Hand-over after my visit to a luffa growers' cooperative. Its workshop builds and repairs the machines that members rent, and pickers are scarce. It wants a tracked harvesting robot with an arm that works along the trellis, cuts hanging gourds and lays them in a crate. It plans 20 a year and hopes for 40,000 euros each in parts and bought work.

**Field**
- The tracks keep to a path 0.8 m wide. Nothing may be wider than 1.8 m.
- Parked for travel, it passes under wires at 1.8 m and fits a trailer bed 1.5 m long.
- It weighs at most 300 kg empty. Mean ground pressure stays under 20 kPa, because of roots and drip hoses.
- It clears ridges of 70 mm, climbs 10° with a full crate, turns on the spot and drives at 2.5 km/h or more.
- It knows its heading to half a degree, as the rows are long.
- Rain, mud and plant sap: IP54.

**Picking**
- Stalks are 6 to 10 mm thick. They hang 1.0 to 1.8 m above ground, up to 1.0 m to either side of the machine's middle.
- A gourd usually weighs 1 kg, but the tool must carry 6 kg. No gourd may drop when it is cut.
- Crates are the cooperative's 600 x 400 x 235 mm Euro containers, filled to 25 kg and changed by hand.
- Its other tools have the ISO 9409-1-50-4-M6 face, so the arm must too.

**Power and safety**
- The system is 48 V, like its other vehicles. One charge lasts a four-hour morning, and recharging fits a three-hour midday break.
- One emergency stop with two channels halts tracks, arm and tool. The arm must not sink, nor the tool let go, when power fails.

**Repair**
- The workshop has ordinary machine tools and hand tools. It must be able to take out one failed arm joint without dismantling the others.

The designer's answer:

**The farthest stalk sets the layout**

The hardest stalk hangs 1.8 m up and 1.0 m out. A lifting column tall enough for it would have to telescope to pass under the wires. A six-axis arm folds, and can bring the tool level to a stalk and then point it down into the crate.

I first think of standing the arm on the deck, 305 mm above ground. Its shoulder is then at 470 mm, and the stalk is √(1.0² + 1.33²) = 1.66 m away. With links of 608 and 566 mm the jaws reach about 1.58 m, so that fails. On top of the control cabinet the shoulder is at 895 mm and the distance drops to 1.35 m. The cabinet therefore becomes the pedestal. Inside it, two welded hoops of 30 x 30 x 4 tube and a 12 mm steel pad carry the arm; the 1.5 mm shell is not needed for that. The crate stands in front of the cabinet, the battery lies low in the hull, and a lidar looks back from a boom.

Sideways tipping comes next. At full stretch with 6 kg I estimate 300 N m about the shoulder. About 200 kg of machine resists with 200 x 9.81 x 0.335 m = 657 N m about the outer wheel rims. The shoulder lies inside those rims, so the real overturning moment is smaller.

**Soft ground and turning on the spot**

I size the tracks at the limits: 300 kg plus 25 kg of gourds, or 3,190 N. The first and last road axles are 579 mm apart. Two belts 150 mm wide give 3,190 / (2 x 0.15 x 0.579) = 18 kPa; belts of 100 mm would give 28. At a gauge of 540 mm the tracks are 690 mm wide overall.

Turning decides the drive. With a friction of 0.7, each belt needs about 600 N to skid round, 280 N for the slope and 160 N for rolling. That is 1,040 N at the sprocket's 114.6 mm pitch radius, or 119 N m. A size 63 worm reducer of 40:1 gives 145 N m rated. An in-line planetary drive would put two 232 mm motors end to end across a hull 352 mm wide inside. The worm turns them lengthwise.

Six swing arms and two rockers carry the road wheels. Each spring has 95 N/mm and is fitted 6 mm short, so a swing arm starts to yield at about 275 N on its wheel; the mean load is 400 N. Its wheel can rise 21 mm, a rocker's 11 mm. The cheeks are laser-cut 4 mm plate, and arc slots round the frame's spring pins end the travel.

The rear idler keeps the belt taut with a spring and 5 mm of travel. At the drive's peak of 220 N m the belt pulls with 1,920 N. The top run is nearly level and the lower one slants, so 1,920 x (1 + 0.54) = 3.0 kN pushes the idler forward. No small spring holds that, so a steel guide inside the spring is a solid stop.

**Six joints in three sizes**

Shoulder and base share one joint size, the elbow has its own, and the three wrists share the smallest. That means three housing patterns instead of six. At these numbers I sand-cast the housings in A356 and print the PA12 caps, which avoids dies and moulds. This is where the price aim decides most.

Each joint has a frameless motor, a 120:1 strain wave reducer, a hollow shaft and a spring-applied brake. A housed size 32 reducer is 142 mm across and would not enter the 138 mm barrel. I buy the bare component set, 110 mm across, and turn its case, cover and bearing cap. The 70 x 100 x 13 crossed roller bearing is a stock one.

The shoulder motor gives 2.9 x 120 x 0.8 = 278 N m continuously, and the reducer allows 459 N m at peak. The load alone asks for 6 x 9.81 x 1.58 = 93 N m; the arm and tool make up the rest of the estimated 300. The elbow needs an estimated 143 N m against 140 rated and 217 peak. For the first wrist I put the 4 kg tool and the load together at the jaws: 10 x 9.81 x 0.43 = 42 N m, against 48. Larger shoulder motors would add mass and price for a rare gourd, so I keep these. How long they may run above their rating stays open and has to be worked out before release.

The upper tube is 6061, 100 mm across with a 3 mm wall. Even where its bonded ends are bored to 2.5 mm, 459 N m gives only 25 MPa, against a fatigue strength of about 95.

**Hold first, then cut**

Separate gripper and shears would need two actuators, and compressed air a compressor. I use one stepper with a self-locking Tr6 x 1 screw, rated at 400 N. Its crosshead moves 18.4 mm and wedges four 7075 fingers shut. Two stainless pads on nested springs touch the stalk first and give way while a steel blade cuts against a rubber anvil.

On a 6 mm stalk each pad presses with 102 N. Holding 6 kg then takes a friction of 59 / (2 x 102) = 0.29, which is why the pads have teeth. A thicker stalk is pressed harder. An inductive sensor reports the jaws shut before the arm moves off.

**Power, stop and leads**

A 48 V, 50 Ah pack holds 2.4 kWh, or 600 W for four hours. Its 20 A socket refills it in 50 / 20 = 2.5 h. The pendant's stop button works a two-channel relay, which opens two contactors in series and the safe-torque-off inputs of both controllers. All brakes then close.

Two satellite antennas stand 1,470 mm apart on a slotted bar. A relative error of 10 mm turns the heading by 0.39°; over the cabinet's 760 mm it would be at least 0.75°.

Joint power and CAN run through the hollow shafts. The camera and gripper leads would not fit there, so they run outside in a 36 mm conduit. This costs movement: the controller limits the base to -20° and +115° from the parked pose and the shoulder to ±75°, and the arm reaches the other side by leaning over.

**Building and opening it**

The hull is welded and fitted out first. Suspension frames are built on the bench and bolted on, then come drive motors, sprockets, belts and outer wheels. Deck, battery and cabinet follow. Arm joints are wired and tested singly, then plugged and coupled from the base outward.

Each coupling has radial screws and two dowels under a rubber band. A straight hex driver takes out the screws, and a punch drives the dowels on into the inner half. Once the conduit is freed from the tool and drawn back through its holders, everything beyond comes off in one piece. The elbow comes off with the upper tube, because its lead is plugged in at the shoulder. The dowel holes are reamed through both halves together, so a spare joint has to be reamed to its neighbours.

**Against the brief**

The model that follows doesn't yet have two things: shorter slots in the swing arms, and a pose in which the arm can hold a heavy gourd for long. Both must be settled before release.

- Track width: met, 690 of 800 mm. Overall width: met, 1,622 of 1,800 mm over the antennas.
- Parked size: met, 1,314 of 1,500 mm long and about 1.6 of 1.8 m high.
- Mass: budget 230 kg. The pieces may add up to about 260 of the 300 allowed, so it is to be weighed. Ground pressure: met, 18 of 20 kPa even at 300 kg.
- Ridges: met at rest on firm ground, with about 77 mm under the belly's drains at the mean load. Missed on hard bumps, where the arms reach their stops and about 62 mm is left. The swing arms' arc slots must be shortened from 12° to 6.5°, so that their wheels rise only 11 mm, like the rockers', which leaves 62 + 10 = 72 mm but makes the ride harder. How far the belts' 8 mm treads sink into a muddy path is to be tested, as it comes off both heights. Sunk in fully they leave 69 and 64 mm, a miss, and the hull must then sit at least 6 mm higher. Speed: met, 3.1 km/h against 2.5. Slope and turning: met by calculation, 119 of 145 N m.
- Heading: 0.39°, to be tested under leaves.
- IP54: to be tested. The cabinet has gaskets, hoods and filters, but the vision box is vented, so the camera and the fan in it are sealed types.
- Reach: to be tested. The bare arm reaches the farthest stalk, but the conduit's limits narrow its movement, most of all on the far side. Poses for all stalks within those limits have to be worked out.
- Payload: 6 kg is missed as a continuous load at full stretch, where shoulder and elbow exceed their rating but stay below peak. A 1 kg gourd stays within it, at about 222 and 95 N m. The controller must draw a heavy gourd in to 1.0 m from the shoulder as soon as it is cut, where the shoulder needs at most 300 - 6 x 9.81 x 0.58 = 266 of 278 N m. As the 300 is an estimate, it has to be worked out from the pieces' weights, and so has a pose that also keeps the elbow under 140.
- Grip and cut on 6 to 10 mm stalks: to be tested on wet ones.
- Crate and 25 kg: met, on a tray of 610 x 432 mm. Even all on one stand, some 32 kg with crate and tray bend its 3 mm foot with 310 x 45 / 317 = 44 of 205 MPa. Tool face: met, four M6 on a 50 mm circle.
- Recharging: 2.5 h by calculation, to be tested with a 20 A charger. Four hours' work: to be tested, as the mean draw has yet to be shown under 600 W. Changing the battery means ten screws and two bolts, so it is charged in place.
- Stop: two channels, met, also for the tool, whose supply the contactors cut. Holding without power: met, 5 N m x 120 = 600 N m at the shoulder, 360 at the elbow and 72 at the wrists, each above its load, and the jaw screw locks itself.
- Taking out one joint: met, once the conduit is freed, and with the reaming as its price.
- Price: not costed; the 40,000 euros need quotes. Laser-cut plate, stock profile, shared joint sizes, sand castings and printed caps serve it.

design.py (build123d, millimetres) builds the pieces and their assembly, and ends with product, the parts list, where each made piece names the folder of its shop programs. Its other words: bodies: what moves as one, the first standing still; joins: how the copies of a body hold; joints: a tree, each at 0 in the pose drawn; stops: copies that meet at the end of a range; loops: pins that close a linkage; couples: gears, screws, belts and cables; springs: their two ends; cables: drawn only; order: each copy with the way it comes from, and how far; show: about six seconds of the product at work; carries: the load of its use; yearly: how many are made in a year; spec: the ratings, loads, sizes and flows of such a product; drives: what moves each axis; tools: tool points with their payload; tolerances: datums, sizes and fits that matter, by piece. Part 1 of 6:

FILE: design.py
"""Tracked luffa harvester: a sprung rubber-track carrier with crate, control cabinet, six-axis arm and cutting gripper. The front is -x."""
import functools
import itertools
import math
from types import SimpleNamespace

from build123d import *


# ---------------------------------------------------------------- threads
PITCH = {2.5: 0.45, 3: 0.5, 4: 0.7, 5: 0.8, 6: 1, 8: 1.25, 10: 1.5}
CLEAR = {2.5: 2.9, 3: 3.4, 4: 4.5, 5: 5.5, 6: 6.6, 8: 9, 10: 11}
HEAD = {2.5: 4.5, 3: 5.5, 4: 7, 5: 8.5, 6: 10, 8: 13, 10: 16}
KEY = {2.5: 2, 3: 2.5, 4: 3, 5: 4, 6: 5, 8: 6, 10: 8}
NUT = {10: (16, 8.4), 22: (25, 3)}
FLANGED = {4: (7, 10, 4.6), 6: (10, 14.2, 6), 8: (13, 17.9, 8), 10: (15, 21.8, 10)}  # DIN 6921 and 6923: flats, flange, height
PLAIN_WASHER, THICK_WASHER, WHEEL_WASHER = (9, 4.3, 0.8), (17, 6.4, 3), (23, 8.4, 4)  # ISO 7089 M4, DIN 7349 M6 and DIN 6340 M8
FITTING_THREAD = (8, 1)  # M8 x 1 of round connectors (IEC 61076-2-104) and small push buttons
BEARING = {"6002": (15, 32, 9), "6205": (25, 52, 15), "6801": (12, 21, 5), "6803": (17, 26, 5), "6805": (25, 37, 7), "6807": (35, 47, 7)}  # all 2RS: sealed on both sides and greased for life
TIGHT = 0.007  # on the radius of a bearing seat

# ---------------------------------------------------------------- running gear: places are (x, z)
TRACK_Y, TRACK_W, BELT_T, TREAD_H, LUG_H, TRACK_PITCH, TRACK_LINKS = 270, 150, 12, 8, 18, 60, 39  # the lugs' height counts from the belt's inner face
LUG_FOOT, LUG_TIP, TREAD_RING = (22, 24, 27), (12, 17, 25.5), (32, 29, 1)  # a lug's length, width and distance from the belt's middle
SPROCKET_AT, SPROCKET_PINS, PIN_CIRCLE_R, DRIVE_PIN_D, DRIVE_PIN_L, DISC_R, DISC_T = (-416, 168), 12, 95, 18, 35, 108, 20
CORD_DEPTH = SPROCKET_PINS * TRACK_PITCH / math.tau - DISC_R  # the steel cord runs on the sprocket's pitch circle
HUB_BOLT_R, HUB_BOLTS, HUB_FACE, HUB_BACK, HUB_PILOT_D, COVER_T = 47, 6, 24, -40, 60, 3
SHAFT_D, SHAFT_END, SHAFT_TAIL, SHAFT_KEYS, KEY_L = 25, 9, -214, (-16, -150), 40
SHAFT_SEAL, SHAFT_SHOULDER, BEARING_FLOAT = (35, 52, 7), HUB_BACK - 10, 0.5  # DIN 3760 seal on the shaft's collar
GEAR_Y, GEAR_CENTRES, GEAR_BOLT_R, GEAR_HUB_L, GEAR_RATIO = 108, 63, 47.5, 106, 40  # size 63 worm reducer
WHEEL_R, SMALL_WHEEL_R, ROLLER_R, WHEEL_SEAT, AXLE_COLLAR_D = 50, 37, 37, 55, 19
WHEEL_RIM, WHEEL_RIM_T, WHEEL_DISH, WHEEL_HUB_R, WHEEL_FACE, PLUG_D = (43, 65), 5, 5, 20, 69, 28
PIVOTS = [(-160 + 190 * k, 138) for k in range(3)]
ARM_WHEEL, ARM_SPACER, ARM_SEAT, SPRING_SLOPE, ARM_TRAVEL = (-92, -68), (-20, -48), (-82, -19), 45, 12  # from the pivot
ROCKER_AT, ROCKER_WHEEL, ROCKER_SPACER, ROCKER_SEAT, ROCKER_TRAVEL = (280, 131), (47, -61), (80, -16), (72, 33), 12
SPRING_D, SPRING_WIRE, SPRING_L, SPRING_FREE, SPRING_COILS, CUP_BACK = 36, 6, 66, 72, 5, 12
CUP_EYE_D, CUP_SPIGOT_L, STRUT_ROD, EYE_SPACER = 24, 26, (8, 55), (18, 15.6, 14.7)
IDLER_AT, SMALL_WHEEL_AT, ROLLERS = (436, 240), (395, 152), [(-281, 253), (40, 253)]
IDLER_TRAVEL, JACK_L, JACK_SLEEVE, NOSE_R = 5, 290, (16, 11, 90), 23.5  # the idler's sprung travel takes up 7.9 of belt; the suspension frees 7.3 at most
IDLER_SPRING_D, IDLER_SPRING_WIRE, IDLER_SPRING_L, IDLER_SPRING_FREE, IDLER_SPRING_COILS = 23.5, 4, 55, 71, 9  # 625 N as fitted, 430 N at the end of its travel
TENSION_X, TENSION_Z, FORK_WAY_Z, FORK_PLAY, JACK_THREAD_L, SPRING_ROOM_D = (272, 362), (202, 256), (218, 240), 0.3, 16, 25
YOKE_X, YOKE_H, YOKE_SCREWS, GUIDE_FLANGE_T, TENSION_RELIEF = (388, 400), 32, [(394, IDLER_AT[1] + z) for z in (-8, 8)], 3, (22, 20)
WHEEL_BUSH_L, AXLE_SEAL, AXLE_SEAL_Z = 74, (12.5, 1.5), 33
WHEEL_BOLT, SMALL_WHEEL_BOLT = (8, 20), (6, 16)  # thread and length; the small wheel's lies under its hub plug
MOUNTS, BRACE, TENSION_BOLTS = [(-257, 205), (-66, 205), (123, 205), (259, 205)], (340, 210), [(304, 247), (333, 247)]
PLATE_T, PLATE_GAP, CHEEK_GAP, PIN_D, TUBE_SPIGOT_D, BUSH_SPIGOT_D = 4, 64, 54, 15, 37, 19

# ---------------------------------------------------------------- hull and deck
HULL_W, HULL_FRONT, HULL_REAR, HULL_LOW, HULL_TOP, HULL_BEVEL, NOSE_X, NOSE_Z = 362, -508, 485, 85, 298, 45, -340, 270
SIDE_T, BELLY_T, TOP_T, DECK_T, DECK_W, DECK_FRONT = 5, 2.5, 2, 5, 350, -335
DECK_Z = HULL_TOP + TOP_T + DECK_T
DECK_SCREW_X, DECK_SCREW_Y = [-314 + 193 * k for k in range(5)], 162
BATTERY, BATTERY_X, BATTERY_Z, BATTERY_BOLT_Y, BATTERY_PLAY = (420, 290, 120), 242, 152, 100, 1
BATTERY_FRONT, BATTERY_PIN_D, BATTERY_PINS = BATTERY_X - BATTERY[0] / 2, 12, [(y, 20) for y in (-110, 110)]
RUNNER, BATTERY_STOP_T, BATTERY_SOCKET, SOCKET_SCREW_Y = (25, 3), 5, (20, 72, 36), 44
DRIVER, DRIVER_X, CONTACTOR_X, FUSE_X, SWITCH_EAR = (85, 160, 55, 5), -40, (-174, -232), -116, 36
POLE_Y, POLE_Z, STUD_X, SWITCH_H, CARRIER_T, EAR_T = 25, 60, 13, 56, 6, 4
CARRIER_Z = HULL_LOW + BELLY_T + CARRIER_T
DECK_OPENING, DECK_OPENING_X, REAR_OPENING = (276, 196), -124, (BATTERY[1] + 2 * BATTERY_PLAY, 128)  # hatches over the switchgear and behind the battery
HATCH_RIM, HATCH_T, HATCH_PITCH, FOAM_T, HATCH_STOP = 18, 3, 110, 3, (8, 4.2, 2)
ISOLATOR_AT, NOSE_SCREWS = (-420, -70), [(y, 234) for y in (-120, 120)]
ISOLATOR_DEPTH, CHARGE_DEPTH, CHARGE_Y = 10, 40, 30  # a flat button over the left gear case; the socket hangs between the two cases
DRAIN_D, HULL_DRAINS = 14, [(-300, 0), (410, 0)]
PROFILE, RAIL_Y, RAIL_FRONT, RAIL_SCREW_X, CROSS_SCREW_Y = 30, 135, -287, (-240, 60, 400), 80
RAIL_TOP, PROFILE_COUNTERBORE = DECK_Z + PROFILE, (16, 9)
DUCT_X, DUCT_D, DECK_GROMMET, DECK_GROMMET_D = 380, 60, (85, -70), 25  # cable way from hull to cabinet
CRATE, CRATE_X, TRAY_X, TRAY, TRAY_Z, TRAY_T = (400, 600, 235), -249, -236, (432, 610, 46), 440, 1.5
STAND_BOLT_X, TRAY_SCREW_X, TRAY_SCREW_Y = (-262, -212, -110, -60), (-396, -76), 90

# ---------------------------------------------------------------- cabinet
CAB_FRONT, CAB_REAR, CAB_W, CAB_R, CAB_LOW, CAB_TOP, SHELL_T, FLOOR_T, LID_T = 116, 492, 760, 32, 362, 726, 1.5, 4, 4
CAB_X, CAB_L, LID_Z = (CAB_FRONT + CAB_REAR) / 2, CAB_REAR - CAB_FRONT, CAB_TOP + LID_T
TRIM_T, TRIM_H, FLOOR_LEDGE = 4, 20, 2
DOOR_OPENING, DOOR_Z, SHELL_SEAM_Y, DUCT_COLLAR, FLOOR_DRAIN = (600, 272), 528, 50, (DUCT_D + 4, DUCT_D, 20), (460, -260)
HOOP_X, HOOP, HOOP_WALL, PAD_T = (215, 420), 30, 4, 12  # frame that carries the arm
FRAME_GAP, SHIM, SHELL_HOLE_D, BAR_HOLE_D = 4, (44, 24), 6, 9  # the welded frame holds only 3 either way: it stands clear of the shell, and shims and wide holes take up the rest
FLOOR_BOLT_X, SHELL_SCREW_Z, LID_SCREW_Y = (160, 460), (392, 684), (-316, -110, 110, 316)
FRONT_SCREW_Y, FRONT_SCREW_Z = (-320, -187, 187, 320), SHELL_SCREW_Z[0]
BAR_X, BAR_Z, BAR_L, LOWER_BAR_L, BAR_BOLT_Y, BAR_TIE_Y = CAB_FRONT - TRIM_T - PROFILE / 2, 705, 1600, 786, (-300, -40, 300), 200
BAR_STRIP_T, STAY_Y = 6, 280  # tie the bars to the frame
ANTENNA_Y, ANTENNA_D, POST_L, ANTENNA_FOOT_H, ANTENNA_JACK = 735, 152, 80, 22, (48, 12)
REAR_X, REAR_Z, REAR_POST_Y, REAR_BOLT_Z, BOOM_L = CAB_REAR + TRIM_T + PROFILE / 2, 705, 340, (420, 640), 230
LIDAR_X, GUARD = 716, (66, 130, 116)
VISOR_REAR, REAR_CAMERA, REAR_CAMERA_Z, REAR_CAMERA_PITCH = GUARD[0] / 2 - 4, (25, 90, 25), GUARD[2] + 22, 45
PENDANT, PENDANT_AT, HOOK_BOLT_X, HOOK_Z = (300, 45, 235), (356, -395, 550), (326, 386), 560
HOOK_W, HOOK_TIP_W, HOOK_H, HOOK_LAP = 120, 96, 52, 22
GROMMET_AT, GROMMET, CONDUIT_FOOT, CONDUIT_FOOT_H, CONDUIT_FOOT_T = (168, -70), (110, 26), (136, -24), 48, 10
LID_HOLES = {"left antenna": (0, -44, 5), "pendant": (0, -16, 9), "hull": (0, 0, 9), "right antenna": (5, 43, 5),  # x, y and diameter in the grommet
             "sensor": (-5, 17, 5), "gripper": (-5, 25, 5), "camera supply": (-5, 33, 5), "camera data": (-5, 42, 6)}
VENTS, FILTER_MAT, HOOD, HOOD_T = [(y, z) for z in (-80, 80) for y in (-180, 180)], (140, 72, 5), (140, 80, 18), 1  # from the door's middle
FLOOR_GROMMET, FLOOR_GROMMET_D, WALL_GROMMET, WALL_GROMMET_D = (468, -170), 20, (380, 682), 14
UNITS = {  # bought electronics on the cabinet floor: size and sockets, place, turn, grams, name
    "Arm controller": ((135, 205, 44, 6), (315, 250), 90, 1200, "six-axis arm controller 48 V DC 1500 W with safe torque off, brake chopper and 24 V 3 A tool supply"),
    "Computer": ((150, 200, 70, 4), (315, -250), 90, 1900, "fanless vision computer 12 V 60 W"),
    "Receiver": ((60, 120, 36, 4), (158, -250), 0, 350, "dual-antenna RTK receiver 12 V 4 W"),
    "Converter 24 V": ((60, 130, 42, 4), (158, 250), 0, 550, "DC converter 48 V to 24 V 10 A, fused"),
    "Converter 12 V": ((50, 130, 42, 4), (460, 234), 0, 500, "DC converter 48 V to 12 V 10 A, fused"),
    "Fuse box": ((50, 130, 42, 4), (460, 0), 0, 300, "DC fuse box 58 V with minus bar, fuses 40 A and 15 A"),
    "Safety relay": ((45, 100, 60, 2), (300, -80), 90, 250, "safety relay 24 V 2.5 W, category 4: two channels with cross-short detection, monitored reset, force-guided contacts 6 A"),
    "Grip driver": ((56, 86, 24, 2), (330, 80), 90, 110, "stepper driver 24 V 2.2 A, RS485, with a sensor input"),
}
STOP_BOARD, STOP_BOARD_AT, STOP_BOARD_HOLES = (70, 110, 1.6), (190, 0), (60, 100)
STOP_POST_L, STOP_TERMINALS = 20, [(-1, 26), (-1, -12), (1, -32), (1, -9), (1, 12), (1, 30)]  # edge and y: supply, safety relay, two contactors, safe torque off of arm and tracks

# ---------------------------------------------------------------- arm
ARM_X, ARM_YAW, UPPER_LEAN, FORE_DROOP = 332, -10, 4.4, 22.4
SHOULDER_H, UPPER_L, FORE_L, FLANGE_L = 165, 608, 566, 113
UPPER_D, FORE_D, TUBE_WALL, TUBE_LAP, LAP_WALL, JOINT_GAP = 100, 88, 3, 35, 2.5, 0.5
FOOT_D, FOOT_T, FOOT_CIRCLE, FOOT_DOWEL_R = 200, 14, 170, 85
TOOL_CIRCLE, TOOL_RECESS, TOOL_SPIGOT = 50, 31.5, 63  # ISO 9409-1-50-4-M6
CAST_WALL, CAP_WALL, GASKET_T, BAND_T, BOARD_T, SOCKET_H, SOCKET_Y, ARM_RATIO = 5, 2.5, 2, 1.5, 1.6, 5, 6.5, 120
SHAFT_FLAT, MOTOR_RING_T, SPIDER_POST_L, SPIDER_T, LEAD_ANGLE, BRAKE_LEAD_D, CAN_D = 0.6, 2.5, 8, 6, 120, 1.4, 3
HUB_COLLAR, BOSS_RECESS, CASE_SPIGOT, GEAR_COVER_T, SLEEVE_FLANGE_T = (4, 2.5), 1.5, 2, 3, 3  # round a reducer's component set
ROLLER_SHIM_T, ROLLER_SHIM_W = 0.2, 5  # each ring of a crossed roller bearing has a shim, picked in steps of 0.025 so that the ring is nipped by 0.02 to 0.045 when the screwed faces shut
REAR_SLIDE, REAR_ROOM = 0.01, 0.5  # the rear rotor bearing's outer ring slides in the motor sleeve: play on the radius, and room behind the ring; in the wrists it floats
REAR_SHIM_BORE = 30  # in the large joints a shim fills that room, picked in steps of 0.05 so that the rotor has 0.03 to 0.08 of end play
NOSE_BEARING, GENERATOR_BORE, GENERATOR_RECESS = "6807", 18.6, 2
CLIP_WALL, CLIP_BARB = 1.2, 0.5
TOOL_CORE_D, TOOL_BUS_PITCH, TOOL_BUS_H, TOOL_LOOP = 1.6, 3, 16, (24, 18)  # the tool board's plug is a Micro-Fit 3.0, for 0.8 mm2 and 1.85 over the insulation at most
TOOL_BOARD, TOOL_BOARD_POSTS, TOOL_BOARD_POST_L = (48, 48, BOARD_T), [(-9, 20), (9, -20)], 10
TOOL_BOARD_PLUGS = [(17, -24, -90), (-24, 0, 180), (24, 0, 0), (0, 24, 90)]  # mouth and its direction: two teach buttons, tool socket, light ring


def joint_size(**sizes):
    """One size of joint module. z runs along its axis toward the output, from where the side stub's axis crosses it; the stub points along +x."""
    j = SimpleNamespace(**sizes)
    j.r, j.socket_d, j.mouth_d = j.d / 2, j.d - 11, j.d - 9
    j.tip = j.front + JOINT_GAP  # where the next link's socket begins
    j.face = j.front - 9  # the reducer's output face
    if j.component_set:  # from the front: crossed roller bearing, flexspline's boss, circular spline
        j.roller_z = j.face + 0.5 - j.lip - j.roller_w
        j.boss_z = j.roller_z - HUB_COLLAR[1] + BOSS_RECESS
        j.spline_z = j.boss_z - j.set_l
        j.seat = j.input_end = j.spline_z - 10
        j.head_z = j.seat - SLEEVE_FLANGE_T + j.bolts[2] - 2 * j.bolts[1] - 1
    else:
        j.seat = j.face - j.out_z
        j.input_end, j.head_z = j.seat - j.body_l - 7, j.seat + j.flange_t
    j.ledge = j.seat - SLEEVE_FLANGE_T
    j.hub_end = j.input_end - j.rotor_l - 2
    j.stack_end = j.hub_end + (j.rotor_l - j.stack) / 2
    j.wall_z = j.hub_end - (6 if j.component_set else 8)
    j.journal_d, j.bearing_d, j.bearing_w = BEARING[j.bearing]
    j.rear = j.wall_z - j.bearing_w - 2
    j.board_z, j.post_tap = j.rear - 3 - j.post_l, j.wall_z - j.rear + 1.5
    j.ring_z, j.spider_z = j.board_z - BOARD_T - 1, j.board_z - BOARD_T - SPIDER_POST_L
    j.tube_end, j.tube_journal_d = j.spider_z - SPIDER_T, BEARING[j.tube_bearing][0]
    j.screw_z = 1.25 * j.radial[1] + 0.75 - j.band  # the coupling's screws, from a socket's mouth
    j.seam_slope = (j.seam_high - j.seam_low) / j.d
    j.seam_z = -(j.seam_high + j.seam_low) / 2
    j.lug_r, j.socket_r = j.r - 8, (j.ring_d + j.board_d) / 4 + 1
    return j


# Reducer, motor, brake, encoders and board of each size. rated: the motor's torque x ratio x 0.8, or the reducer's limit for average load if that is less; peak: its repeated peak
# Housed reducers of sizes 32 and 25 (142 and 110 across) do not go into these barrels, so the maker builds their bare component sets (110 and 85 across) into a case of his own, with a stock crossed roller bearing
BIG_REAR = dict(rear_name="Large", ring_name="Large", plug=(13, 30), plug_z=-47.5, loop_z=40, bearing="6805", shaft_bore=20, tube_d=18, tube_wall=2, tube_bearing="6803", brake_d=56, brake_l=19, post_r=35, post_l=20, board_d=80, ring_d=44, brake_nm=3, brake_grams=190, amps=30, wire_d=4.4, phase_d=3)
SHOULDER_REAR = dict(BIG_REAR, rear_name="Shoulder", brake_d=68, brake_l=23, post_r=38, post_l=25, board_d=86, brake_nm=5, brake_grams=380)
SMALL_REAR = dict(rear_name="Small", ring_name="Small", plug=(9, 22), plug_z=-28, loop_z=25.5, bearing="6803", shaft_bore=14, tube_d=13, tube_wall=1.5, tube_bearing="6801", brake_d=45, brake_l=14, post_r=28.5, post_l=15, board_d=65, ring_d=30, brake_nm=0.6, brake_grams=135, amps=15, wire_d=3, phase_d=2)
SHOULDER = joint_size(name="Shoulder", d=138, front=94, stub=94.5, band=15, cap_top=89, dome_r=620, seam_low=38, seam_high=75, cap_screws=(60, 110, 180, 250, 300), radial=(8, 5, 12), dowels=((0, 135), 6, 12),
                      frame=32, flange_d=128, flange_t=11, bolt_r=59.5, bolts=(12, 5, 70), pilot_d=109, out_d=70, out_r=28.5, out_bolts=(8, 8, 20),
                      component_set=True, set_l=37.8, gear_d=81.3, spline_d=110, spline_w=14, spline_r=50, spline_bolts=(12, 5, 30), boss=(52, 26, 7), boss_r=20, boss_bolts=(8, 8, 20),
                      roller_d=100, roller_w=13, roller_pitch=84, roller_shoulder=91, roller_kn=27.7, roller_grams=(150, 200), lip=4, cage_d=109, case_bore=88,
                      in_r=14, in_bolts=(4, 3, 20), motor_d=85, stack=26, rotor_l=28, coil_l=5.5, gap_d=63, rotor_bore=51, lead_r=37, ring_turn=65,
                      motor_nm=2.9, rated=278, peak=459, grams=(445, 178, 267, 520, 200), **SHOULDER_REAR)
ELBOW = joint_size(name="Elbow", d=112, front=77.5, stub=72, band=13, cap_top=84, dome_r=280, seam_low=32, seam_high=64, cap_screws=(35, 155, 275), radial=(8, 4, 12), dowels=((0, 135), 5, 12),
                   frame=25, flange_d=102, flange_t=9, bolt_r=47, bolts=(12, 4, 60), pilot_d=85, out_d=50, out_r=20, out_bolts=(8, 6, 20),
                   component_set=True, set_l=31.8, gear_d=63.5, spline_d=85, spline_w=10, spline_r=37.5, spline_bolts=(12, 4, 25), boss=(40, 20, 5.5), boss_r=15, boss_bolts=(8, 6, 16),
                   roller_d=80, roller_w=13, roller_pitch=64, roller_shoulder=70, roller_kn=20.9, roller_grams=(113, 157), lip=2.5, cage_d=86, case_bore=66,
                   in_r=14, in_bolts=(4, 3, 16), motor_d=70, stack=22, rotor_l=24, coil_l=5, gap_d=51, rotor_bore=40, lead_r=31, ring_turn=180,
                   motor_nm=1.5, rated=140, peak=217, grams=(210, 84, 126, 330, 125), **BIG_REAR)
WRIST = joint_size(name="Wrist", d=95, front=62, stub=63.5, band=10, cap_top=79, dome_r=230, seam_low=23, seam_high=57, cap_screws=(60, 180, 300), radial=(6, 3, 10), dowels=((0, 120), 4, 10),
                   frame=17, flange_d=84, flange_t=7, bolt_r=37.5, bolts=(8, 3, 16), pilot_d=69, component_set=False, body_d=64, body_l=28.5, out_z=20, out_d=54, out_r=20, out_bolts=(8, 4, 12),
                   in_d=32, in_r=12.75, in_bore=19, in_bolts=(4, 3, 20), motor_d=60, stack=10, rotor_l=14, coil_l=4.5, gap_d=43, rotor_bore=33, lead_r=26, ring_turn=245,
                   motor_nm=0.5, rated=48, peak=70, grams=(680, 220, 110, 140, 54), **SMALL_REAR)
FOOT_H = SHOULDER_H - SHOULDER.tip
BEND_R = 58
COLLAR = {"Shoulder": 20, "Elbow": 3, "Fore": 3, "Wrist": 5}  # length of each tube end between socket and tube
HOLDER_REACH, HOLDER_W, CONDUIT_D, RIB_D, RIB_PITCH, LINER_T = 62, 30, 36, 4, 8, 2
SADDLE_H, SADDLE_L, SADDLE_WALL, SADDLE_SCREWS = 15, 24, 2, [(0, -8), (0, 8)]
# The joints' ranges are the bare arm's. With the conduit on, the controller's safe limits hold them to these; the arm leans over the shoulder to reach the other side of the row
CONDUIT_LIMITS = {"base": [-20, 115], "shoulder": [-75, 75], "wrist 1": [-90, 90], "wrist 2": [-90, 90], "wrist 3": [-30, 180]}
FORE_HOLDERS, UPPER_HOLDER, UPPER_HOLDER_TURN = (122, 398), 256, -32

# ---------------------------------------------------------------- tool: from the middle of the flange's face, square to the carrier
STANDOFF_L, STANDOFF_BOLT_R, TOOL_PLATE_T = 127, 11, 10
TOOL_Z = -STANDOFF_L - TOOL_PLATE_T
GRIP, GRIP_X, GRIP_BOLTS, GRIP_WEB, ACTUATOR, ACTUATOR_BOLTS = (64, 84, 88), 45, (50, 70), (-36, -40), (42, 40), 31
JAW_Y, JAW_Z, JAW_OPEN, FINGER_X, FINGER_W, FINGER_L = 31, -78, 16, 18.7, 18, 92
CAM_SHUT, CAM_SLOPE = (14, 26), 10  # where the crosshead's pin stands in a shut finger's slot, and that slot's slant to the stroke
CAM_SWUNG = Vector(CAM_SHUT).rotate(Axis.Z, -JAW_OPEN)
CAM_L = (CAM_SWUNG.X - CAM_SHUT[0]) / math.sin(math.radians(CAM_SLOPE + JAW_OPEN))
JAW_STROKE = CAM_SHUT[1] - CAM_SWUNG.Y + CAM_L * math.cos(math.radians(CAM_SLOPE + JAW_OPEN))
ACTUATOR_ROOM, ACTUATOR_POCKET, GRIP_THRUST, KNUCKLE_ROOM, KNUCKLE_Z = (46, 52), 5, 400, (56, 80), JAW_Z + 10
CROSS, CROSS_STEP, CROSS_PIN, JAW_PIN, NUT_FLANGE, NUT_SCREW_Y = (19, 76, 14), (26.5, 3.5), (6, 55), (6, 65), (21.5, 12, 4), 8
NEEDLE_BEARING, JAW_BUSH, ROD_BUSH, GUIDE_ROD_Y = (10, 6.02, 9), (8, 6.03, 6), (8, 6.03, 10), 32  # HK0609 and ISO 3547 bushes
SHUT_SENSOR, SHUT_SENSOR_Y, SHUT_SENSOR_GAP = (4, 25), -23.5, 0.3
FINGER_FACE, FINGER_BACK, PAD_Z, BLADE_SCREW_Z, BLADE_SCREW_Y, GRIP_NOTCH = 19, 0, -80, (-73, -86), 14, (19, 8)
FINGER_KNEE, FINGER_NECK, FINGER_GROOVES, GRIP_FACE_SCREWS = (-9, -36), (FINGER_BACK, -68), (9, 16), [(x, -4) for x in (-17, 17)]
PAD, ANVIL, JAW_PLATE_T, BLADE_BITE, PAD_TRAVEL = (16, 24), (24, 24, 6), 6, 1, 6  # shut, the pads meet and the blade bites into the anvil
PAD_GROOVES, PAD_GROOVE_DEPTH = [3 * k for k in range(-2, 3)], 1.3
PAD_SPRING, INNER_PAD_SPRING, PAD_SPRING_L, PAD_SPRING_FREE = (15, 1.8, 5), (10.9, 1.3, 7), 22.5, 28  # outside, wire and coils, wound with opposite hands: together 66 N as fitted, 102 N on a stalk of 6 and 138 N on one of 12
PAD_PIN, PAD_PINS, ANVIL_PINS, PAD_SCREW = (3, 24), [(5.5, -9), (-5.5, 9)], [(5.5, 0)], (4, 25)  # places from a plate's screw
STALK_STOP_T, STALK_STOP_REACH, STALK_STOP_SCREWS, FINGER_RELIEF_Z = 1.5, 54, [(6, -48), (11, -60)], (-72, -54)
BOX_POCKET_DEPTH, BACK_POCKETS, TOP_POCKET = 5, [(y, z, 40, height) for y in (-28, 28) for z, height in ((-132, 64), (-203, 46))], (-153, 0, 50, 90)  # middle and size; they keep the tool at its 4 kg
BRACKET_WINDOW, BRACKET_WINDOW_Z = (36, 26), (-106, -158)
BOX_X, BOX_W, BOX_Z, BOX_T, BOX_BACK_T, BOX_END_T = (-185, -105), 120, (-240, -6), 1.5, 8, 8
BOX_SCREW_Z, BOX_TOP_SCREW_X, BOX_END_SCREW_Y = (-27, -126, -222), (-159, -120), 40
BRACKET_T, BRACKET_BOLTS, PLATE_END_SCREW_Y = 10, [(y, z) for y in (-28, 28) for z in (-92, -172)], 20
CAMERA_TOP, CAMERA_SCREW_Z, FAN_AT, AERIAL_AT = -110, (-150, -200), (22, -50), (-148, -44)
HANGER_X, HANGER, CLAMP_Z = -45, (30, 30, 72), -163


# ================================================================ sketches and features that many pieces share
UP, DOWN = (Align.CENTER, Align.CENTER, Align.MIN), (Align.CENTER, Align.CENTER, Align.MAX)
X, Y, Z = Vector(1, 0, 0), Vector(0, 1, 0), Vector(0, 0, 1)


def at(point, z=Z, x=None):
    """A place at a point, with its z axis along a direction."""
    return Location(Plane(point, x_dir=x, z_dir=z))


def polar(r, angle):
    return r * math.cos(math.radians(angle)), r * math.sin(math.radians(angle))


def circle_of(r, count, z=0, way=Z, start=0):
    return [at((*polar(r, start + 360 * k / count), z), way) for k in range(count)]


def corners_of(a, b, z=0, way=Z):
    return [at((i * a / 2, k * b / 2, z), way) for i in (-1, 1) for k in (-1, 1)]


def radial(r, angles, z):
    """Places on a cylinder that look outward."""
    return [at((*polar(r, a), z), (*polar(1, a), 0)) for a in angles]


def around(r, count, z):
    return radial(r, [360 * (k + 0.5) / count for k in range(count)], z)


def outline(points, plane=Plane.XY):
    """A polygon; a third number rounds that corner."""
    corners = []
    for before, p, after in zip(points[-1:] + points[:-1], points, points[1:] + points[:1]):
        here = Vector(p[:2])
        a, b = ((Vector(q[:2]) - here).normalized() for q in (before, after))
        half = math.radians(a.get_angle(b)) / 2
        corners.append([here + a * (p[2] / math.tan(half)), here + (a + b).normalized() * (p[2] / math.sin(half) - p[2]), here + b * (p[2] / math.tan(half))] if len(p) > 2 else [here])
    edges = []
    for corner, following in zip(corners, corners[1:] + corners[:1]):
        edges += [Edge.make_three_point_arc(*corner)] if len(corner) > 1 else []
        edges.append(Edge.make_line(corner[-1], following[0]))
    return plane * Face(Wire(edges))


def rounded(a, b, r):
    return outline([(i * a / 2, k * b / 2, r) for i, k in ((-1, -1), (1, -1), (1, 1), (-1, 1))])


def half_section(points):
    """Half the section of a round piece as (radius, z); a third number chamfers that corner."""
    corners = []
    for before, p, after in zip(points[-1:] + points[:-1], points, points[1:] + points[:1]):
        here = Vector(p[:2])
        corners += [here + (Vector(q[:2]) - here).normalized() * p[2] for q in (before, after)] if len(p) > 2 else [here]
    return outline([(c.X, c.Y) for c in corners], Plane.XZ)


def folded(path, t, r, plane):
    """The section of a bent sheet, which lies to the left of the path; r is the inside radius."""
    points = [Vector(p) for p in path]
    ways = [(b - a).normalized() for a, b in zip(points, points[1:])]
    near, far = [], []
    for p, a, b in zip(points, ways[:1] + ways, ways + ways[-1:]):
        q, turn = p + Z.cross(a + b) * (t / (1 + a.dot(b))), a.cross(b).Z
        near.append((p.X, p.Y, r + t * (turn > 0))[:3 if abs(turn) > 1e-6 else 2])
        far.append((q.X, q.Y, r + t * (turn < 0))[:3 if abs(turn) > 1e-6 else 2])
    return outline(near + far[::-1], plane)


def block(x, y, z, mode=Mode.ADD):
    with Locations((sum(x) / 2, sum(y) / 2, sum(z) / 2)):
        Box(*(abs(b - a) for a, b in (x, y, z)), mode=mode)


def bosses(places, d, height):
    with Locations(*places):
        Cylinder(d / 2, height, align=UP)


def drilled(places, d, depth):
    with Locations(*places):
        Cylinder(d / 2, depth, align=DOWN, mode=Mode.SUBTRACT)


def tapped(places, m, depth):
    """Blind tapped holes; the core hole runs three pitches deeper."""
    drilled(places, m, depth)
    drilled(places, m - PITCH[m], depth + 3 * PITCH[m])


def sink_d(m):
    return 2.24 * m + 0.6


def countersunk(places, m, depth):
    """Holes for ISO 10642 screws."""
    with Locations(*places):
        CounterSinkHole(CLEAR[m] / 2, sink_d(m) / 2, depth, 90)


def make_ring(d, bore, height):
    with BuildPart() as ring:
        Cylinder(d / 2, height, align=UP)
        Hole(bore / 2)
    return ring.part


# ================================================================ standard parts
def make_screw(standard, m, length):
    with BuildPart() as screw:
        shank = [(0, -length), (m / 2, -length)]
        if standard == "ISO4762":
            revolve(half_section([*shank, (m / 2, 0), (HEAD[m] / 2, 0), (HEAD[m] / 2, m, m / 10), (0, m)]), Axis.Z)
        elif standard == "ISO7380":
            revolve(half_section([*shank, (m / 2, 0), (0.95 * m, 0), (0.85 * m, 0.25 * m), (0.45 * m, 0.55 * m), (0, 0.55 * m)]), Axis.Z)
        elif standard == "ISO10642":
            revolve(half_section([*shank, (m / 2, -0.62 * m), (1.12 * m, 0), (0, 0)]), Axis.Z)
        elif standard == "ISO4028":
            revolve(half_section([(0, -length), (m / 3, -length), (m / 3, 0.3 * m - length), (m / 2, 0.3 * m - length), (m / 2, 0), (0, 0)]), Axis.Z)
        else:  # DIN 6921 hexagon flange bolt
            revolve(half_section([*shank, (m / 2, 0), (FLANGED[m][1] / 2, 0), (FLANGED[m][1] / 2, 0.2 * m), (0, 0.2 * m)]), Axis.Z)
            with BuildSketch():
                RegularPolygon(FLANGED[m][0] / 2, 6, major_radius=False)
            extrude(amount=m)
            return screw.part
        with BuildSketch(screw.faces().sort_by(Axis.Z)[-1]):
            RegularPolygon(KEY[m] * {"ISO4762": 0.5, "ISO4028": 0.3}.get(standard, 0.4), 6, major_radius=False)
        extrude(amount=-0.4 * m, mode=Mode.SUBTRACT)
    return screw.part


def make_tapping_screw(d, length):
    with BuildPart() as screw:
        revolve(half_section([(0, -length), (0.1 * d, -length), (d / 2, 0.8 * d - length), (d / 2, 0), (0.94 * d, 0), (0.94 * d, 0.83 * d, 0.3 * d), (0, 0.83 * d)]), Axis.Z)
        with Locations(Pos(0, 0, 0.83 * d), Pos(0, 0, 0.83 * d) * Rot(0, 0, 90)):
            Box(d, 0.2 * d, 0.8 * d, mode=Mode.SUBTRACT)
    return screw.part


def make_nut(m):
    with BuildPart() as nut:
        with BuildSketch():
            RegularPolygon(NUT[m][0] / 2, 6, major_radius=False)
            Circle(m / 2, mode=Mode.SUBTRACT)
        extrude(amount=NUT[m][1])
    return nut.part


def make_flange_nut(m):
    flats, flange, height = FLANGED[m]
    with BuildPart() as nut:
        with BuildSketch():
            RegularPolygon(flats / 2, 6, major_radius=False)
        extrude(amount=height)
        Cylinder(flange / 2, 0.2 * m, align=UP)
        Hole(m / 2)
    return nut.part


def make_clinch_nut():
    with BuildPart() as nut:
        revolve(half_section([(2, -0.9), (2.7, -0.9), (2.7, 0), (3.95, 0), (3.95, 2), (2, 2)]), Axis.Z)
    return nut.part


def make_slot_nut():
    """For an 8 slot; z = 0 is the profile's face."""
    with BuildPart() as nut:
        half = [(3.9, -1), (3.9, -2.2), (7.5, -2.2), (7.5, -4.5), (4, -8)]
        extrude(outline(half + [(-y, z) for y, z in half[::-1]], Plane.YZ), amount=8, both=True)
        Hole(3)
    return nut.part


def make_hex_post(length):
    with BuildPart() as post:
        with BuildSketch():
            RegularPolygon(2.75, 6, major_radius=False)
        extrude(amount=length)
        Cylinder(1.5, 8, align=DOWN)
        drilled([(0, 0, length)], 3, min(7, length - 2))
    return post.part


def make_bearing_ring(size, outer):
    bore, d, width = BEARING[size]
    split = bore + 0.32 * (d - bore)
    return make_ring(d, split + 0.1, width) if outer else make_ring(split, bore, width)


def make_o_ring(bore, cord):
    with BuildPart() as ring:
        Torus((bore + cord) / 2, cord / 2)
    return ring.part


def make_shaft_seal():
    """z = 0 is the side toward the dirt, which has the dust lip."""
    (r, outer), width = (size / 2 for size in SHAFT_SEAL[:2]), SHAFT_SEAL[2]
    with BuildPart() as seal:
        revolve(half_section([(outer, 0, 0.6), (outer, width, 0.6), (outer - 2.4, width), (outer - 2.4, 2), (r + 2.5, 2), (r + 2.5, width - 0.5), (r + 1.5, width - 0.5), (r, width - 2), (r + 1.5, 1.5), (r, 0.7), (r, 0.3), (r + 1.5, 0)]), Axis.Z)
    return seal.part


def make_threaded_rod(m, length):
    with BuildPart() as rod:
        revolve(half_section([(0, -length), (m / 2, -length, 0.6), (m / 2, 0), (0, 0)]), Axis.Z)
    return rod.part


def make_key():
    with BuildPart() as key:  # DIN 6885 A 8 x 7
        with BuildSketch():
            SlotOverall(KEY_L, 8)
        extrude(amount=7)
    return key.part


# ================================================================ running gear
def plus(a, b):
    return a[0] + b[0], a[1] + b[1]


def across(points, y):
    """Places on a plane y = const at (x, z), looking away from y = 0."""
    return [at((x, y, z), Y * math.copysign(1, y), X) for x, z in points]


SPRING_SPAN = SPRING_L + 2 * CUP_BACK
ARM_ANCHOR, ROCKER_ANCHOR = plus(ARM_SEAT, polar(SPRING_SPAN, SPRING_SLOPE)), plus(ROCKER_SEAT, (-SPRING_SPAN, 0))
ANCHORS = [plus(p, ARM_ANCHOR) for p in PIVOTS] + [plus(ROCKER_AT, ROCKER_ANCHOR)]
FRAME_PINS, BLOCK_SCREWS = [*PIVOTS, ROCKER_AT, *ANCHORS, *ROLLERS], [*TENSION_BOLTS, BRACE]
TRACK_WHEELS = [(SPROCKET_AT, DISC_R), (plus(PIVOTS[0], ARM_WHEEL), WHEEL_R), (plus(ROCKER_AT, ROCKER_WHEEL), WHEEL_R), (IDLER_AT, WHEEL_R), (ROLLERS[0], ROLLER_R)]


def track_path(grow):
    """The closed line round the wheels, so far outside them."""
    outward, edges = [], []
    for (a, ra), (b, rb) in zip(TRACK_WHEELS, TRACK_WHEELS[1:] + TRACK_WHEELS[:1]):
        span = Vector(b) - Vector(a)
        outward.append(span.normalized().rotate(Axis.Z, -math.degrees(math.acos((ra - rb) / span.length))))
    for k, (centre, r) in enumerate(TRACK_WHEELS):
        following, next_r = TRACK_WHEELS[(k + 1) % len(TRACK_WHEELS)]
        arc = [Vector(centre) + n.normalized() * (r + grow) for n in (outward[k - 1], outward[k - 1] + outward[k], outward[k])]
        edges += [Edge.make_three_point_arc(*arc), Edge.make_line(arc[2], Vector(following) + outward[k] * (next_r + grow))]
    return Wire(edges)


FIRST_PIN = track_path(0) @ 0 - Vector(SPROCKET_AT)
SPROCKET_TURN = math.degrees(math.atan2(FIRST_PIN.Y, FIRST_PIN.X))


def make_track():
    """Under tension: the wheels sink 0.3 into the rubber. Bars and lugs are spaced along the cord, which is 39 pitches long."""
    cord, edge = track_path(CORD_DEPTH), TRACK_W / 2 - 1

    def stations(shift, height):
        return [Plane.XZ.location * at(cord @ u, (cord % u).cross(Z), cord % u) * Pos(0, 0, height - CORD_DEPTH) for u in ((k + shift) / TRACK_LINKS for k in range(TRACK_LINKS))]

    with BuildPart() as bar:  # grouser with its middle block, sloping ends and sipes
        extrude(outline([(-edge, -3), (edge, -3), (edge, 2), (edge - 22, TREAD_H), (22 - edge, TREAD_H), (-edge, 2)], Plane.YZ), amount=6, both=True)
        block((-13, 13), (-16, 16), (-3, TREAD_H - 2))
        for side in (-1, 1):
            block((-1.5, 1.5), (side * 4, side * 42), (TREAD_H - 3, TREAD_H), Mode.SUBTRACT)
    with BuildPart() as cleats:  # each with a three-cornered pocket
        for side in (-1, 1):
            slant = Location((0, side * 46, -3), (0, 0, -side * 52))
            with Locations(slant):
                Box(38, 9, TREAD_H + 2, align=UP)
            extrude(slant * outline([(-10, 0), (10, -2.5), (10, 2.5)], Plane.XY.offset(TREAD_H + 2)), amount=3, both=True, mode=Mode.SUBTRACT)
        with BuildSketch(Plane.XY.offset(-3)):  # the mould's ring between two grousers
            Circle(TREAD_RING[0] / 2)
            Circle(TREAD_RING[1] / 2, mode=Mode.SUBTRACT)
        extrude(amount=3 + TREAD_RING[2])
    with BuildPart() as lugs:  # two rows inside; the sprocket's pins push their steep flanks
        for side in (-1, 1):
            for (length, width, y), z in ((LUG_FOOT, 1), (LUG_TIP, -LUG_H)):
                with BuildSketch(Plane((0, side * y, z))):
                    Rectangle(length, width)
            loft(ruled=True)
    with BuildPart() as track:
        extrude(Plane.XZ * Face(track_path(BELT_T), [track_path(-0.3)]), amount=TRACK_W / 2, both=True)
        for shape, places in ((bar, stations(0.5, BELT_T)), (lugs, stations(0.5, 0)), (cleats, stations(0, BELT_T))):
            with Locations(*places):
                add(shape.part)
        split(bisect_by=Plane.XY)  # the tread is cut off where the ground flattens it
    return track.part


def make_side_plate():
    edge = [(-297, 252, 8), (-287, 263, 8), (-262, 262, 20), (-181, 231, 30), (3, 231, 10), (29, 263, 10), (51, 263, 10), (73, 231, 10), (175, 231, 20), (234, 261, 20),
            (371, 261, 8), (399, 208, 6), (392, 197, 4), (382, 197, 2), (400, 166, 10), (416, 147, 13), (389, 133, 13), (379, 157, 10), (359, 197, 4), (299, 197, 14),
            (280, 176, 14), (297, 136, 14), (293, 114, 10), (262, 116, 20), (212, 122, 12), (184, 165, 6),
            (72, 165, 8), (44, 122, 12), (18, 122, 12), (-5, 165, 6), (-118, 165, 8), (-146, 122, 12), (-172, 122, 12), (-267, 190, 12)]
    windows = [[(-241, 208), (-227, 210), (-227, 203), (-241, 201)], [(-223, 186), (-207, 189), (-205, 171)], [(-208, 209), (-178, 217), (-176, 206)],
               [(-142, 211), (-102, 216), (-101, 200), (-134, 198)], [(14, 166), (49, 168), (39, 158), (20, 158)], [(56, 218), (68, 199), (52, 199)],
               [(72, 216), (93, 217), (90, 201), (79, 200)], [(144, 215), (162, 215), (161, 203), (143, 203)], [(182, 211), (196, 217), (195, 204), (180, 200)],
               [(214, 209), (236, 227), (244, 194), (223, 194)]]
    slits = [((-47, 212), (-47, 187)), ((-11, 212), (-11, 187)), ((71, 183), (87, 183)), ((106, 185), (123, 185)), ((146, 184), (146, 190)), ((162, 184), (162, 190)),
             ((215, 177), (228, 186)), ((207, 161), (219, 170)), ((-162, 199), (-158, 201)), ((-125, 183), (-121, 183)), ((-94, 182), (-88, 182)), ((44, 184), (50, 184)), ((25, 177), (28, 177))]
    with BuildPart() as plate:
        extrude(outline(edge, Plane.XZ), amount=PLATE_T / 2, both=True)
        for window in windows:
            extrude(outline([(*p, 1) for p in window], Plane.XZ), amount=PLATE_T, both=True, mode=Mode.SUBTRACT)
        with BuildSketch(Plane.XZ):
            for a, b in slits:
                SlotCenterPoint((Vector(a) + Vector(b)) / 2, b, 4.5)
        extrude(amount=PLATE_T, both=True, mode=Mode.SUBTRACT)
        drilled(across(FRAME_PINS + BLOCK_SCREWS, PLATE_T / 2), CLEAR[8], PLATE_T)
        drilled(across(MOUNTS, PLATE_T / 2), CLEAR[10], PLATE_T)
        drilled(across([SMALL_WHEEL_AT], PLATE_T / 2), BUSH_SPIGOT_D + 0.25, PLATE_T)
        drilled(across([(-148, 185)], PLATE_T / 2), 4, PLATE_T)
    return plate.part

def make_cheek(edge, wheel, pins, anchor, travel, slits=()):
    """One of the two plates of a swing arm or rocker, about its pivot. The frame's spring pin runs in the arc slot, whose ends are the stops."""
    with BuildPart() as cheek:
        extrude(outline(edge, Plane.XZ), amount=PLATE_T / 2, both=True)
        with BuildSketch(Plane.XZ):
            SlotArc(Edge.make_three_point_arc(*(Vector(anchor).rotate(Axis.Z, a) for a in (0, travel / 2, travel))), PIN_D + 0.4)
            for a, b in slits:
                SlotCenterPoint((Vector(a) + Vector(b)) / 2, b, 4.5)
        extrude(amount=PLATE_T, both=True, mode=Mode.SUBTRACT)
        drilled(across([wheel], PLATE_T / 2), TUBE_SPIGOT_D + 0.25, PLATE_T)
        drilled(across([(0, 0)], PLATE_T / 2), BUSH_SPIGOT_D + 0.25, PLATE_T)
        drilled(across(pins, PLATE_T / 2), CLEAR[8], PLATE_T)
    return cheek.part


def make_swing_cheek():
    edge = [(18, -8, 12), (15, 20, 20), (-2, 62, 14), (-36, 60, 14), (-47, 34, 12), (-29, 0, 4), (-60, -24, 3), (-83, 12, 3), (-127, -18, 14), (-112, -91.5, 23), (-80, -91.5, 23), (-62, -66, 10), (-7, -63, 12), (-3, -26, 14)]
    return make_cheek(edge, ARM_WHEEL, [ARM_SPACER, ARM_SEAT], ARM_ANCHOR, ARM_TRAVEL, [((-103, -20), (-96, -35))])


def make_rocker_cheek():
    """Behind the side plate its front edge passes the last swing arm when both are at full bump"""
    edge = [(-33, 19, 12), (-31, 50, 12), (0, 50, 12), (17, 6, 12), (56, -2, 12), (58, 47, 10), (86, 47, 10), (96, -14, 14), (61, -84.5, 22), (28, -84.5, 22), (-10, -21, 20)]
    return make_cheek(edge, ROCKER_WHEEL, [ROCKER_SPACER, ROCKER_SEAT], ROCKER_ANCHOR, -ROCKER_TRAVEL)


def make_pin(length):
    r, end = PIN_D / 2 - 0.03, length / 2
    with BuildPart() as pin:
        revolve(half_section([(0, -end), (r, -end, 0.5), (r, end, 0.5), (0, end)]), Axis.Z)
        tapped([at(Z * s * end, Z * s) for s in (-1, 1)], 8, 15)
    return pin.part


def make_bush(between, length):
    """Its shoulders lie between two plates, its spigots in their holes."""
    r, spigot, shoulder, end = 11, BUSH_SPIGOT_D / 2, between / 2, length / 2 - 0.2
    with BuildPart() as bush:
        revolve(half_section([(PIN_D / 2, -end, 0.4), (spigot, -end, 0.4), (spigot, -shoulder), (r, -shoulder), (r, shoulder), (spigot, shoulder), (spigot, end, 0.4), (PIN_D / 2, end, 0.4)]), Axis.Z)
    return bush.part


def make_bearing_tube():
    _, d, width = BEARING["6002"]
    end = CHEEK_GAP / 2 + PLATE_T
    half = [(20, CHEEK_GAP / 2), (TUBE_SPIGOT_D / 2, CHEEK_GAP / 2), (TUBE_SPIGOT_D / 2, end, 0.5), (d / 2 - TIGHT, end, 0.5), (d / 2 - TIGHT, end - width), (14, end - width)]
    with BuildPart() as tube:
        revolve(half_section(half + [(p[0], -p[1], *p[2:]) for p in half[::-1]]), Axis.Z)
    return tube.part


def make_axle(collar_d, collar_l, d, bolt, grooves=()):
    """grooves: in each half of the collar, as (z, width, diameter)."""
    end = WHEEL_SEAT - 1
    half = [(size / 2, z + s * width / 2) for z, width, root in grooves for size, s in ((collar_d, -1), (root, -1), (root, 1), (collar_d, 1))]
    half += [(collar_d / 2, collar_l / 2), (d / 2, collar_l / 2), (d / 2, end, 0.5), (0, end)]
    with BuildPart() as axle:
        revolve(half_section(half + [(p[0], -p[1], *p[2:]) for p in half[::-1]]), Axis.Z)
        tapped([at(Z * s * end, Z * s) for s in (-1, 1)], bolt[0], bolt[1] - 2)
    return axle.part


def wheel_bosses(r):
    """Radius of the hub on the inner and on the outer side."""
    return WHEEL_HUB_R, max(WHEEL_HUB_R, r / 2)


def make_wheel(r, bore, inner):
    """z is measured from the middle of the track."""
    (near, far), (hub, boss), rim = WHEEL_RIM, wheel_bosses(r), r - WHEEL_RIM_T
    with BuildPart() as wheel:
        revolve(half_section([(bore / 2, inner, 0.3), (10, inner), (10, near - 3), (hub, near - 3, 1), (hub, near), (r, near, 2), (r, far, 2), (boss, far), (boss, WHEEL_FACE, 3),
                              (PLUG_D / 2, WHEEL_FACE, 0.5), (PLUG_D / 2, WHEEL_SEAT), (bore / 2, WHEEL_SEAT)]), Axis.Z)
        for z, way, foot in ((near, 1, hub + 2), (far, -1, boss + 2)):
            revolve(outline([(foot, z - way), (rim, z - way), (rim, z + way * WHEEL_DISH, 3), (foot, z + way * WHEEL_DISH, 3)], Plane.XZ), Axis.Z, mode=Mode.SUBTRACT)
    return wheel.part


def make_hub_plug():
    with BuildPart() as plug:
        r = PLUG_D / 2 + 0.35
        revolve(half_section([(r - 1.5, -5), (r, -5, 0.5), (r, 0), (r + 1, 0), (r + 1, 1.2, 0.6), (0, 1.2), (0, -0.5), (r - 1.5, -0.5)]), Axis.Z)
    return plug.part


def make_roller():
    end = PLATE_GAP / 2 - 0.3
    half = [(ROLLER_R, 13, 2), (12, 13), (12, end, 0.5), (PIN_D / 2 + 0.05, end, 0.5)]
    with BuildPart() as roller:
        revolve(half_section(half + [(p[0], -p[1], *p[2:]) for p in half[::-1]]), Axis.Z)
    return roller.part


def make_spring_cup():
    """Its eye swivels on a pin along x; the spring stands on its plate, round the spigot, which takes the strut's guide rod."""
    eye, spigot, plate, top = CUP_EYE_D / 2, SPRING_D / 2 - SPRING_WIRE - 0.6, EYE_SPACER[0] / 2 + 0.3, CUP_BACK + CUP_SPIGOT_L
    with BuildPart() as cup:
        revolve(half_section([(0, -11), (eye, -11, 1), (eye, plate), (SPRING_D / 2, plate, 0.5), (SPRING_D / 2, CUP_BACK), (spigot, CUP_BACK), (spigot, top, 2), (0, top)]), Axis.Z)
        drilled([at(X * eye, X)], PIN_D, CUP_EYE_D)
        drilled([(0, 0, top)], STRUT_ROD[0] + 0.05, CUP_SPIGOT_L)
    return cup.part


def make_idler_fork():
    """Its tail slides in a way of the tension block; the heads of its screws lie flush, to pass the side plate."""
    (x, z), (low, high), head = IDLER_AT, FORK_WAY_Z, YOKE_X[0] - 5
    tail = [(head, high - FORK_PLAY, 2), (TENSION_X[0] + 3, high - FORK_PLAY, 3), (TENSION_X[0] + 3, low + FORK_PLAY, 3), (YOKE_X[1], low + FORK_PLAY)]
    nose = [(x - 10, z - NOSE_R), (x + NOSE_R, z - NOSE_R, NOSE_R - 0.5), (x + NOSE_R, z + NOSE_R, NOSE_R - 0.5), (x - 10, z + NOSE_R)]
    with BuildPart() as fork:
        extrude(outline([*tail, *nose, (head, z + YOKE_H / 2 + 1, 4)], Plane.XZ), amount=PLATE_T / 2, both=True)
        drilled(across([IDLER_AT], PLATE_T / 2), TUBE_SPIGOT_D + 0.25, PLATE_T)
        countersunk(across(YOKE_SCREWS, -PLATE_T / 2), 5, PLATE_T)
    return fork.part


def make_mirrored_fork():
    with BuildPart() as fork:
        add(make_idler_fork())
        mirror(about=Plane.XZ, mode=Mode.REPLACE)
    return fork.part


def make_yoke_block():
    z = IDLER_AT[1]
    with BuildPart() as yoke:
        block(YOKE_X, (-CHEEK_GAP / 2, CHEEK_GAP / 2), (z - YOKE_H / 2, z + YOKE_H / 2))
        drilled([at((YOKE_X[1], 0, z), X)], CLEAR[10], YOKE_X[1] - YOKE_X[0])
        tapped(across(YOKE_SCREWS, CHEEK_GAP / 2) + across(YOKE_SCREWS, -CHEEK_GAP / 2), 5, 14)
    return yoke.part


def make_tension_block():
    """Screwed fast between the side plates. It is the jack's nut, houses the idler's spring and has a way for each fork."""
    (front, rear), z, half = TENSION_X, IDLER_AT[1], PLATE_GAP / 2
    with BuildPart() as nut:
        block(TENSION_X, (-half, half), TENSION_Z)
        for side in (-1, 1):
            block(TENSION_X, (side * (CHEEK_GAP / 2 - FORK_PLAY), side * half), FORK_WAY_Z, Mode.SUBTRACT)
            tapped(across(BLOCK_SCREWS, side * half), 8, 14)
        block(TENSION_X, (-TENSION_RELIEF[0] / 2, TENSION_RELIEF[0] / 2), (TENSION_Z[0], TENSION_Z[0] + TENSION_RELIEF[1]), Mode.SUBTRACT)
        drilled([at((front, 0, z), -X)], 10, JACK_THREAD_L)
        drilled([at((rear, 0, z), X)], SPRING_ROOM_D, rear - front - JACK_THREAD_L)
    return nut.part


def make_spring_guide():
    """The idler's spring stands on its flange. Its end is the yoke's front stop, and takes the drive's pull."""
    bore, r, flange, end = 5.25, IDLER_SPRING_D / 2 - IDLER_SPRING_WIRE - 0.5, SPRING_ROOM_D / 2 - 0.5, GUIDE_FLANGE_T + IDLER_SPRING_L
    with BuildPart() as guide:
        revolve(half_section([(bore, 0), (flange, 0, 0.5), (flange, GUIDE_FLANGE_T), (r, GUIDE_FLANGE_T), (r, end, 0.3), (bore, end)]), Axis.Z)
    return guide.part


def make_plate_spacer():
    with BuildPart() as spacer:
        revolve(half_section([(CLEAR[10] / 2, 0), (10, 0, 0.5), (10, PLATE_GAP, 0.5), (CLEAR[10] / 2, PLATE_GAP)]), Axis.Z)
    return spacer.part


def make_hull_spacer():
    """Its flange spreads the running gear's moment over the hull's side."""
    length = TRACK_Y - HULL_W / 2 - PLATE_GAP / 2 - PLATE_T
    with BuildPart() as spacer:
        revolve(half_section([(CLEAR[10] / 2, 0), (15, 0, 0.5), (15, length - 16), (30, length - 8), (30, length, 0.5), (CLEAR[10] / 2, length)]), Axis.Z)
    return spacer.part


def make_sprocket_disc():
    with BuildPart() as disc:
        Cylinder(DISC_R, DISC_T)
        Hole(HUB_PILOT_D / 2 + 0.15)
        drilled(circle_of(PIN_CIRCLE_R, SPROCKET_PINS, DISC_T / 2), 8.2, DISC_T)
        drilled(circle_of(HUB_BOLT_R, HUB_BOLTS, DISC_T / 2), 8, DISC_T)
    return disc.part


def make_drive_pin(outer):
    """The outer pin takes the head of the screw, the inner one its thread."""
    r = DRIVE_PIN_D / 2
    with BuildPart() as pin:
        revolve(half_section([(0, 0), (r, 0, 0.3), (r, DRIVE_PIN_L, 1), (0, DRIVE_PIN_L)]), Axis.Z)
        if outer:
            with Locations((0, 0, DRIVE_PIN_L)):
                CounterBoreHole(4.1, 6.75, 10)
        else:
            tapped([at((0, 0, 0), -Z)], 8, 18)
    return pin.part


def make_sprocket_hub():
    with BuildPart() as hub:
        revolve(half_section([(SHAFT_D / 2, HUB_BACK, 0.5), (HUB_PILOT_D / 2, HUB_BACK, 1), (HUB_PILOT_D / 2, DISC_T / 2), (76, DISC_T / 2), (76, HUB_FACE, 6), (22, HUB_FACE, 0.5),
                              (22, SHAFT_END + 1), (SHAFT_D / 2, SHAFT_END + 1)]), Axis.Z)
        block((0, SHAFT_D / 2 + 3.3), (-4, 4), (HUB_BACK, HUB_FACE), Mode.SUBTRACT)  # DIN 6885 keyway
        drilled(circle_of(HUB_BOLT_R, HUB_BOLTS, HUB_FACE), CLEAR[8], HUB_FACE)
    return hub.part


def make_hub_cover():
    with BuildPart() as cover:
        Cylinder(60, COVER_T, align=UP)
        drilled(circle_of(HUB_BOLT_R, HUB_BOLTS, COVER_T), CLEAR[8], COVER_T)
    return cover.part


def make_sprocket_shaft():
    r, collar = SHAFT_D / 2, SHAFT_SEAL[0] / 2
    with BuildPart() as shaft:
        revolve(half_section([(0, SHAFT_TAIL), (r, SHAFT_TAIL, 1), (r, SHAFT_SHOULDER), (collar, SHAFT_SHOULDER, 1.5), (collar, HUB_BACK, 1), (r, HUB_BACK), (r, SHAFT_END, 1), (0, SHAFT_END)]), Axis.Z)
        tapped([at(Z * SHAFT_END), at(Z * SHAFT_TAIL, -Z)], 8, 14)
        with BuildSketch(Plane.YZ.offset(r - 4)):
            with Locations(*[(0, z) for z in SHAFT_KEYS]):
                SlotOverall(KEY_L, 8, rotation=90)
        extrude(amount=5, mode=Mode.SUBTRACT)
    return shaft.part


def make_bearing_housing():
    """z = 0 lies on the hull's side. The reducer locates the shaft, so the bearing floats in this bore, behind the seal."""
    _, d, width = BEARING["6205"]
    face = TRACK_Y - HULL_W / 2 + SHAFT_SHOULDER
    floor, top = face - width - BEARING_FLOAT, face + BEARING_FLOAT + SHAFT_SEAL[2]
    with BuildPart() as housing:
        revolve(half_section([(22, -3, 0.5), (27.5, -3, 0.5), (27.5, 0), (58, 0), (58, 10, 1), (33, 10), (33, top, 1), (d / 2, top, 0.5), (d / 2, floor), (22, floor)]), Axis.Z)
        drilled(circle_of(GEAR_BOLT_R, 4, 10, start=45), CLEAR[8], 10)
    return housing.part


def make_shaft_sleeve():
    """The shaft's end bolt clamps hollow shaft, sleeve and inner ring against the collar, so that no ball carries its force."""
    length, bore = SHAFT_SHOULDER - BEARING["6205"][2] + TRACK_Y - GEAR_Y - GEAR_HUB_L / 2, SHAFT_D / 2 + 0.1
    with BuildPart() as sleeve:
        revolve(half_section([(bore, 0, 0.5), (16, 0, 0.3), (16, length, 0.3), (bore, length, 0.5)]), Axis.Z)
    return sleeve.part


WORM_AXIS = at((0, 0, GEAR_CENTRES), X, Y)
MOTOR_FACE, MOTOR_PILOT, MOTOR_BOLTS = 95, (95, 3), [WORM_AXIS * p for p in corners_of(92, 92)]


def make_worm_case():
    """About its output axis, which is y; either cheek can bolt to the hull."""
    cheek = HULL_W / 2 - SIDE_T - GEAR_Y
    with BuildPart() as case:
        extrude(outline([(-72, -72, 45), (72, -72, 12), (72, 100, 8), (-45, 100, 8), (-72, 60, 12)], Plane.XZ), amount=48, both=True)
        for side in (-1, 1):
            feet = across([polar(GEAR_BOLT_R, 45 + 90 * k) for k in range(4)], side * 48)
            bosses(feet, 20, cheek - 48)
            drilled([p * Pos(0, 0, cheek - 48) for p in feet], 8, 16)
        bosses([WORM_AXIS * Pos(0, 0, 70)], 70, 15)
        block((MOTOR_FACE - 12, MOTOR_FACE), (-55, 55), (GEAR_CENTRES - 55, GEAR_CENTRES + 55))
        drilled([p * Pos(0, 0, MOTOR_FACE) for p in MOTOR_BOLTS], 8, 12)
        drilled([WORM_AXIS * Pos(0, 0, MOTOR_FACE)], 30.1, 135)
        drilled([WORM_AXIS * Pos(0, 0, MOTOR_FACE)], MOTOR_PILOT[0] + 0.04, MOTOR_PILOT[1] + 0.5)
        drilled(across([(0, 0)], 48), 40.1, 96)
        drilled(across([(0, 0)], 12.1), 98, 24.2)
    return case.part
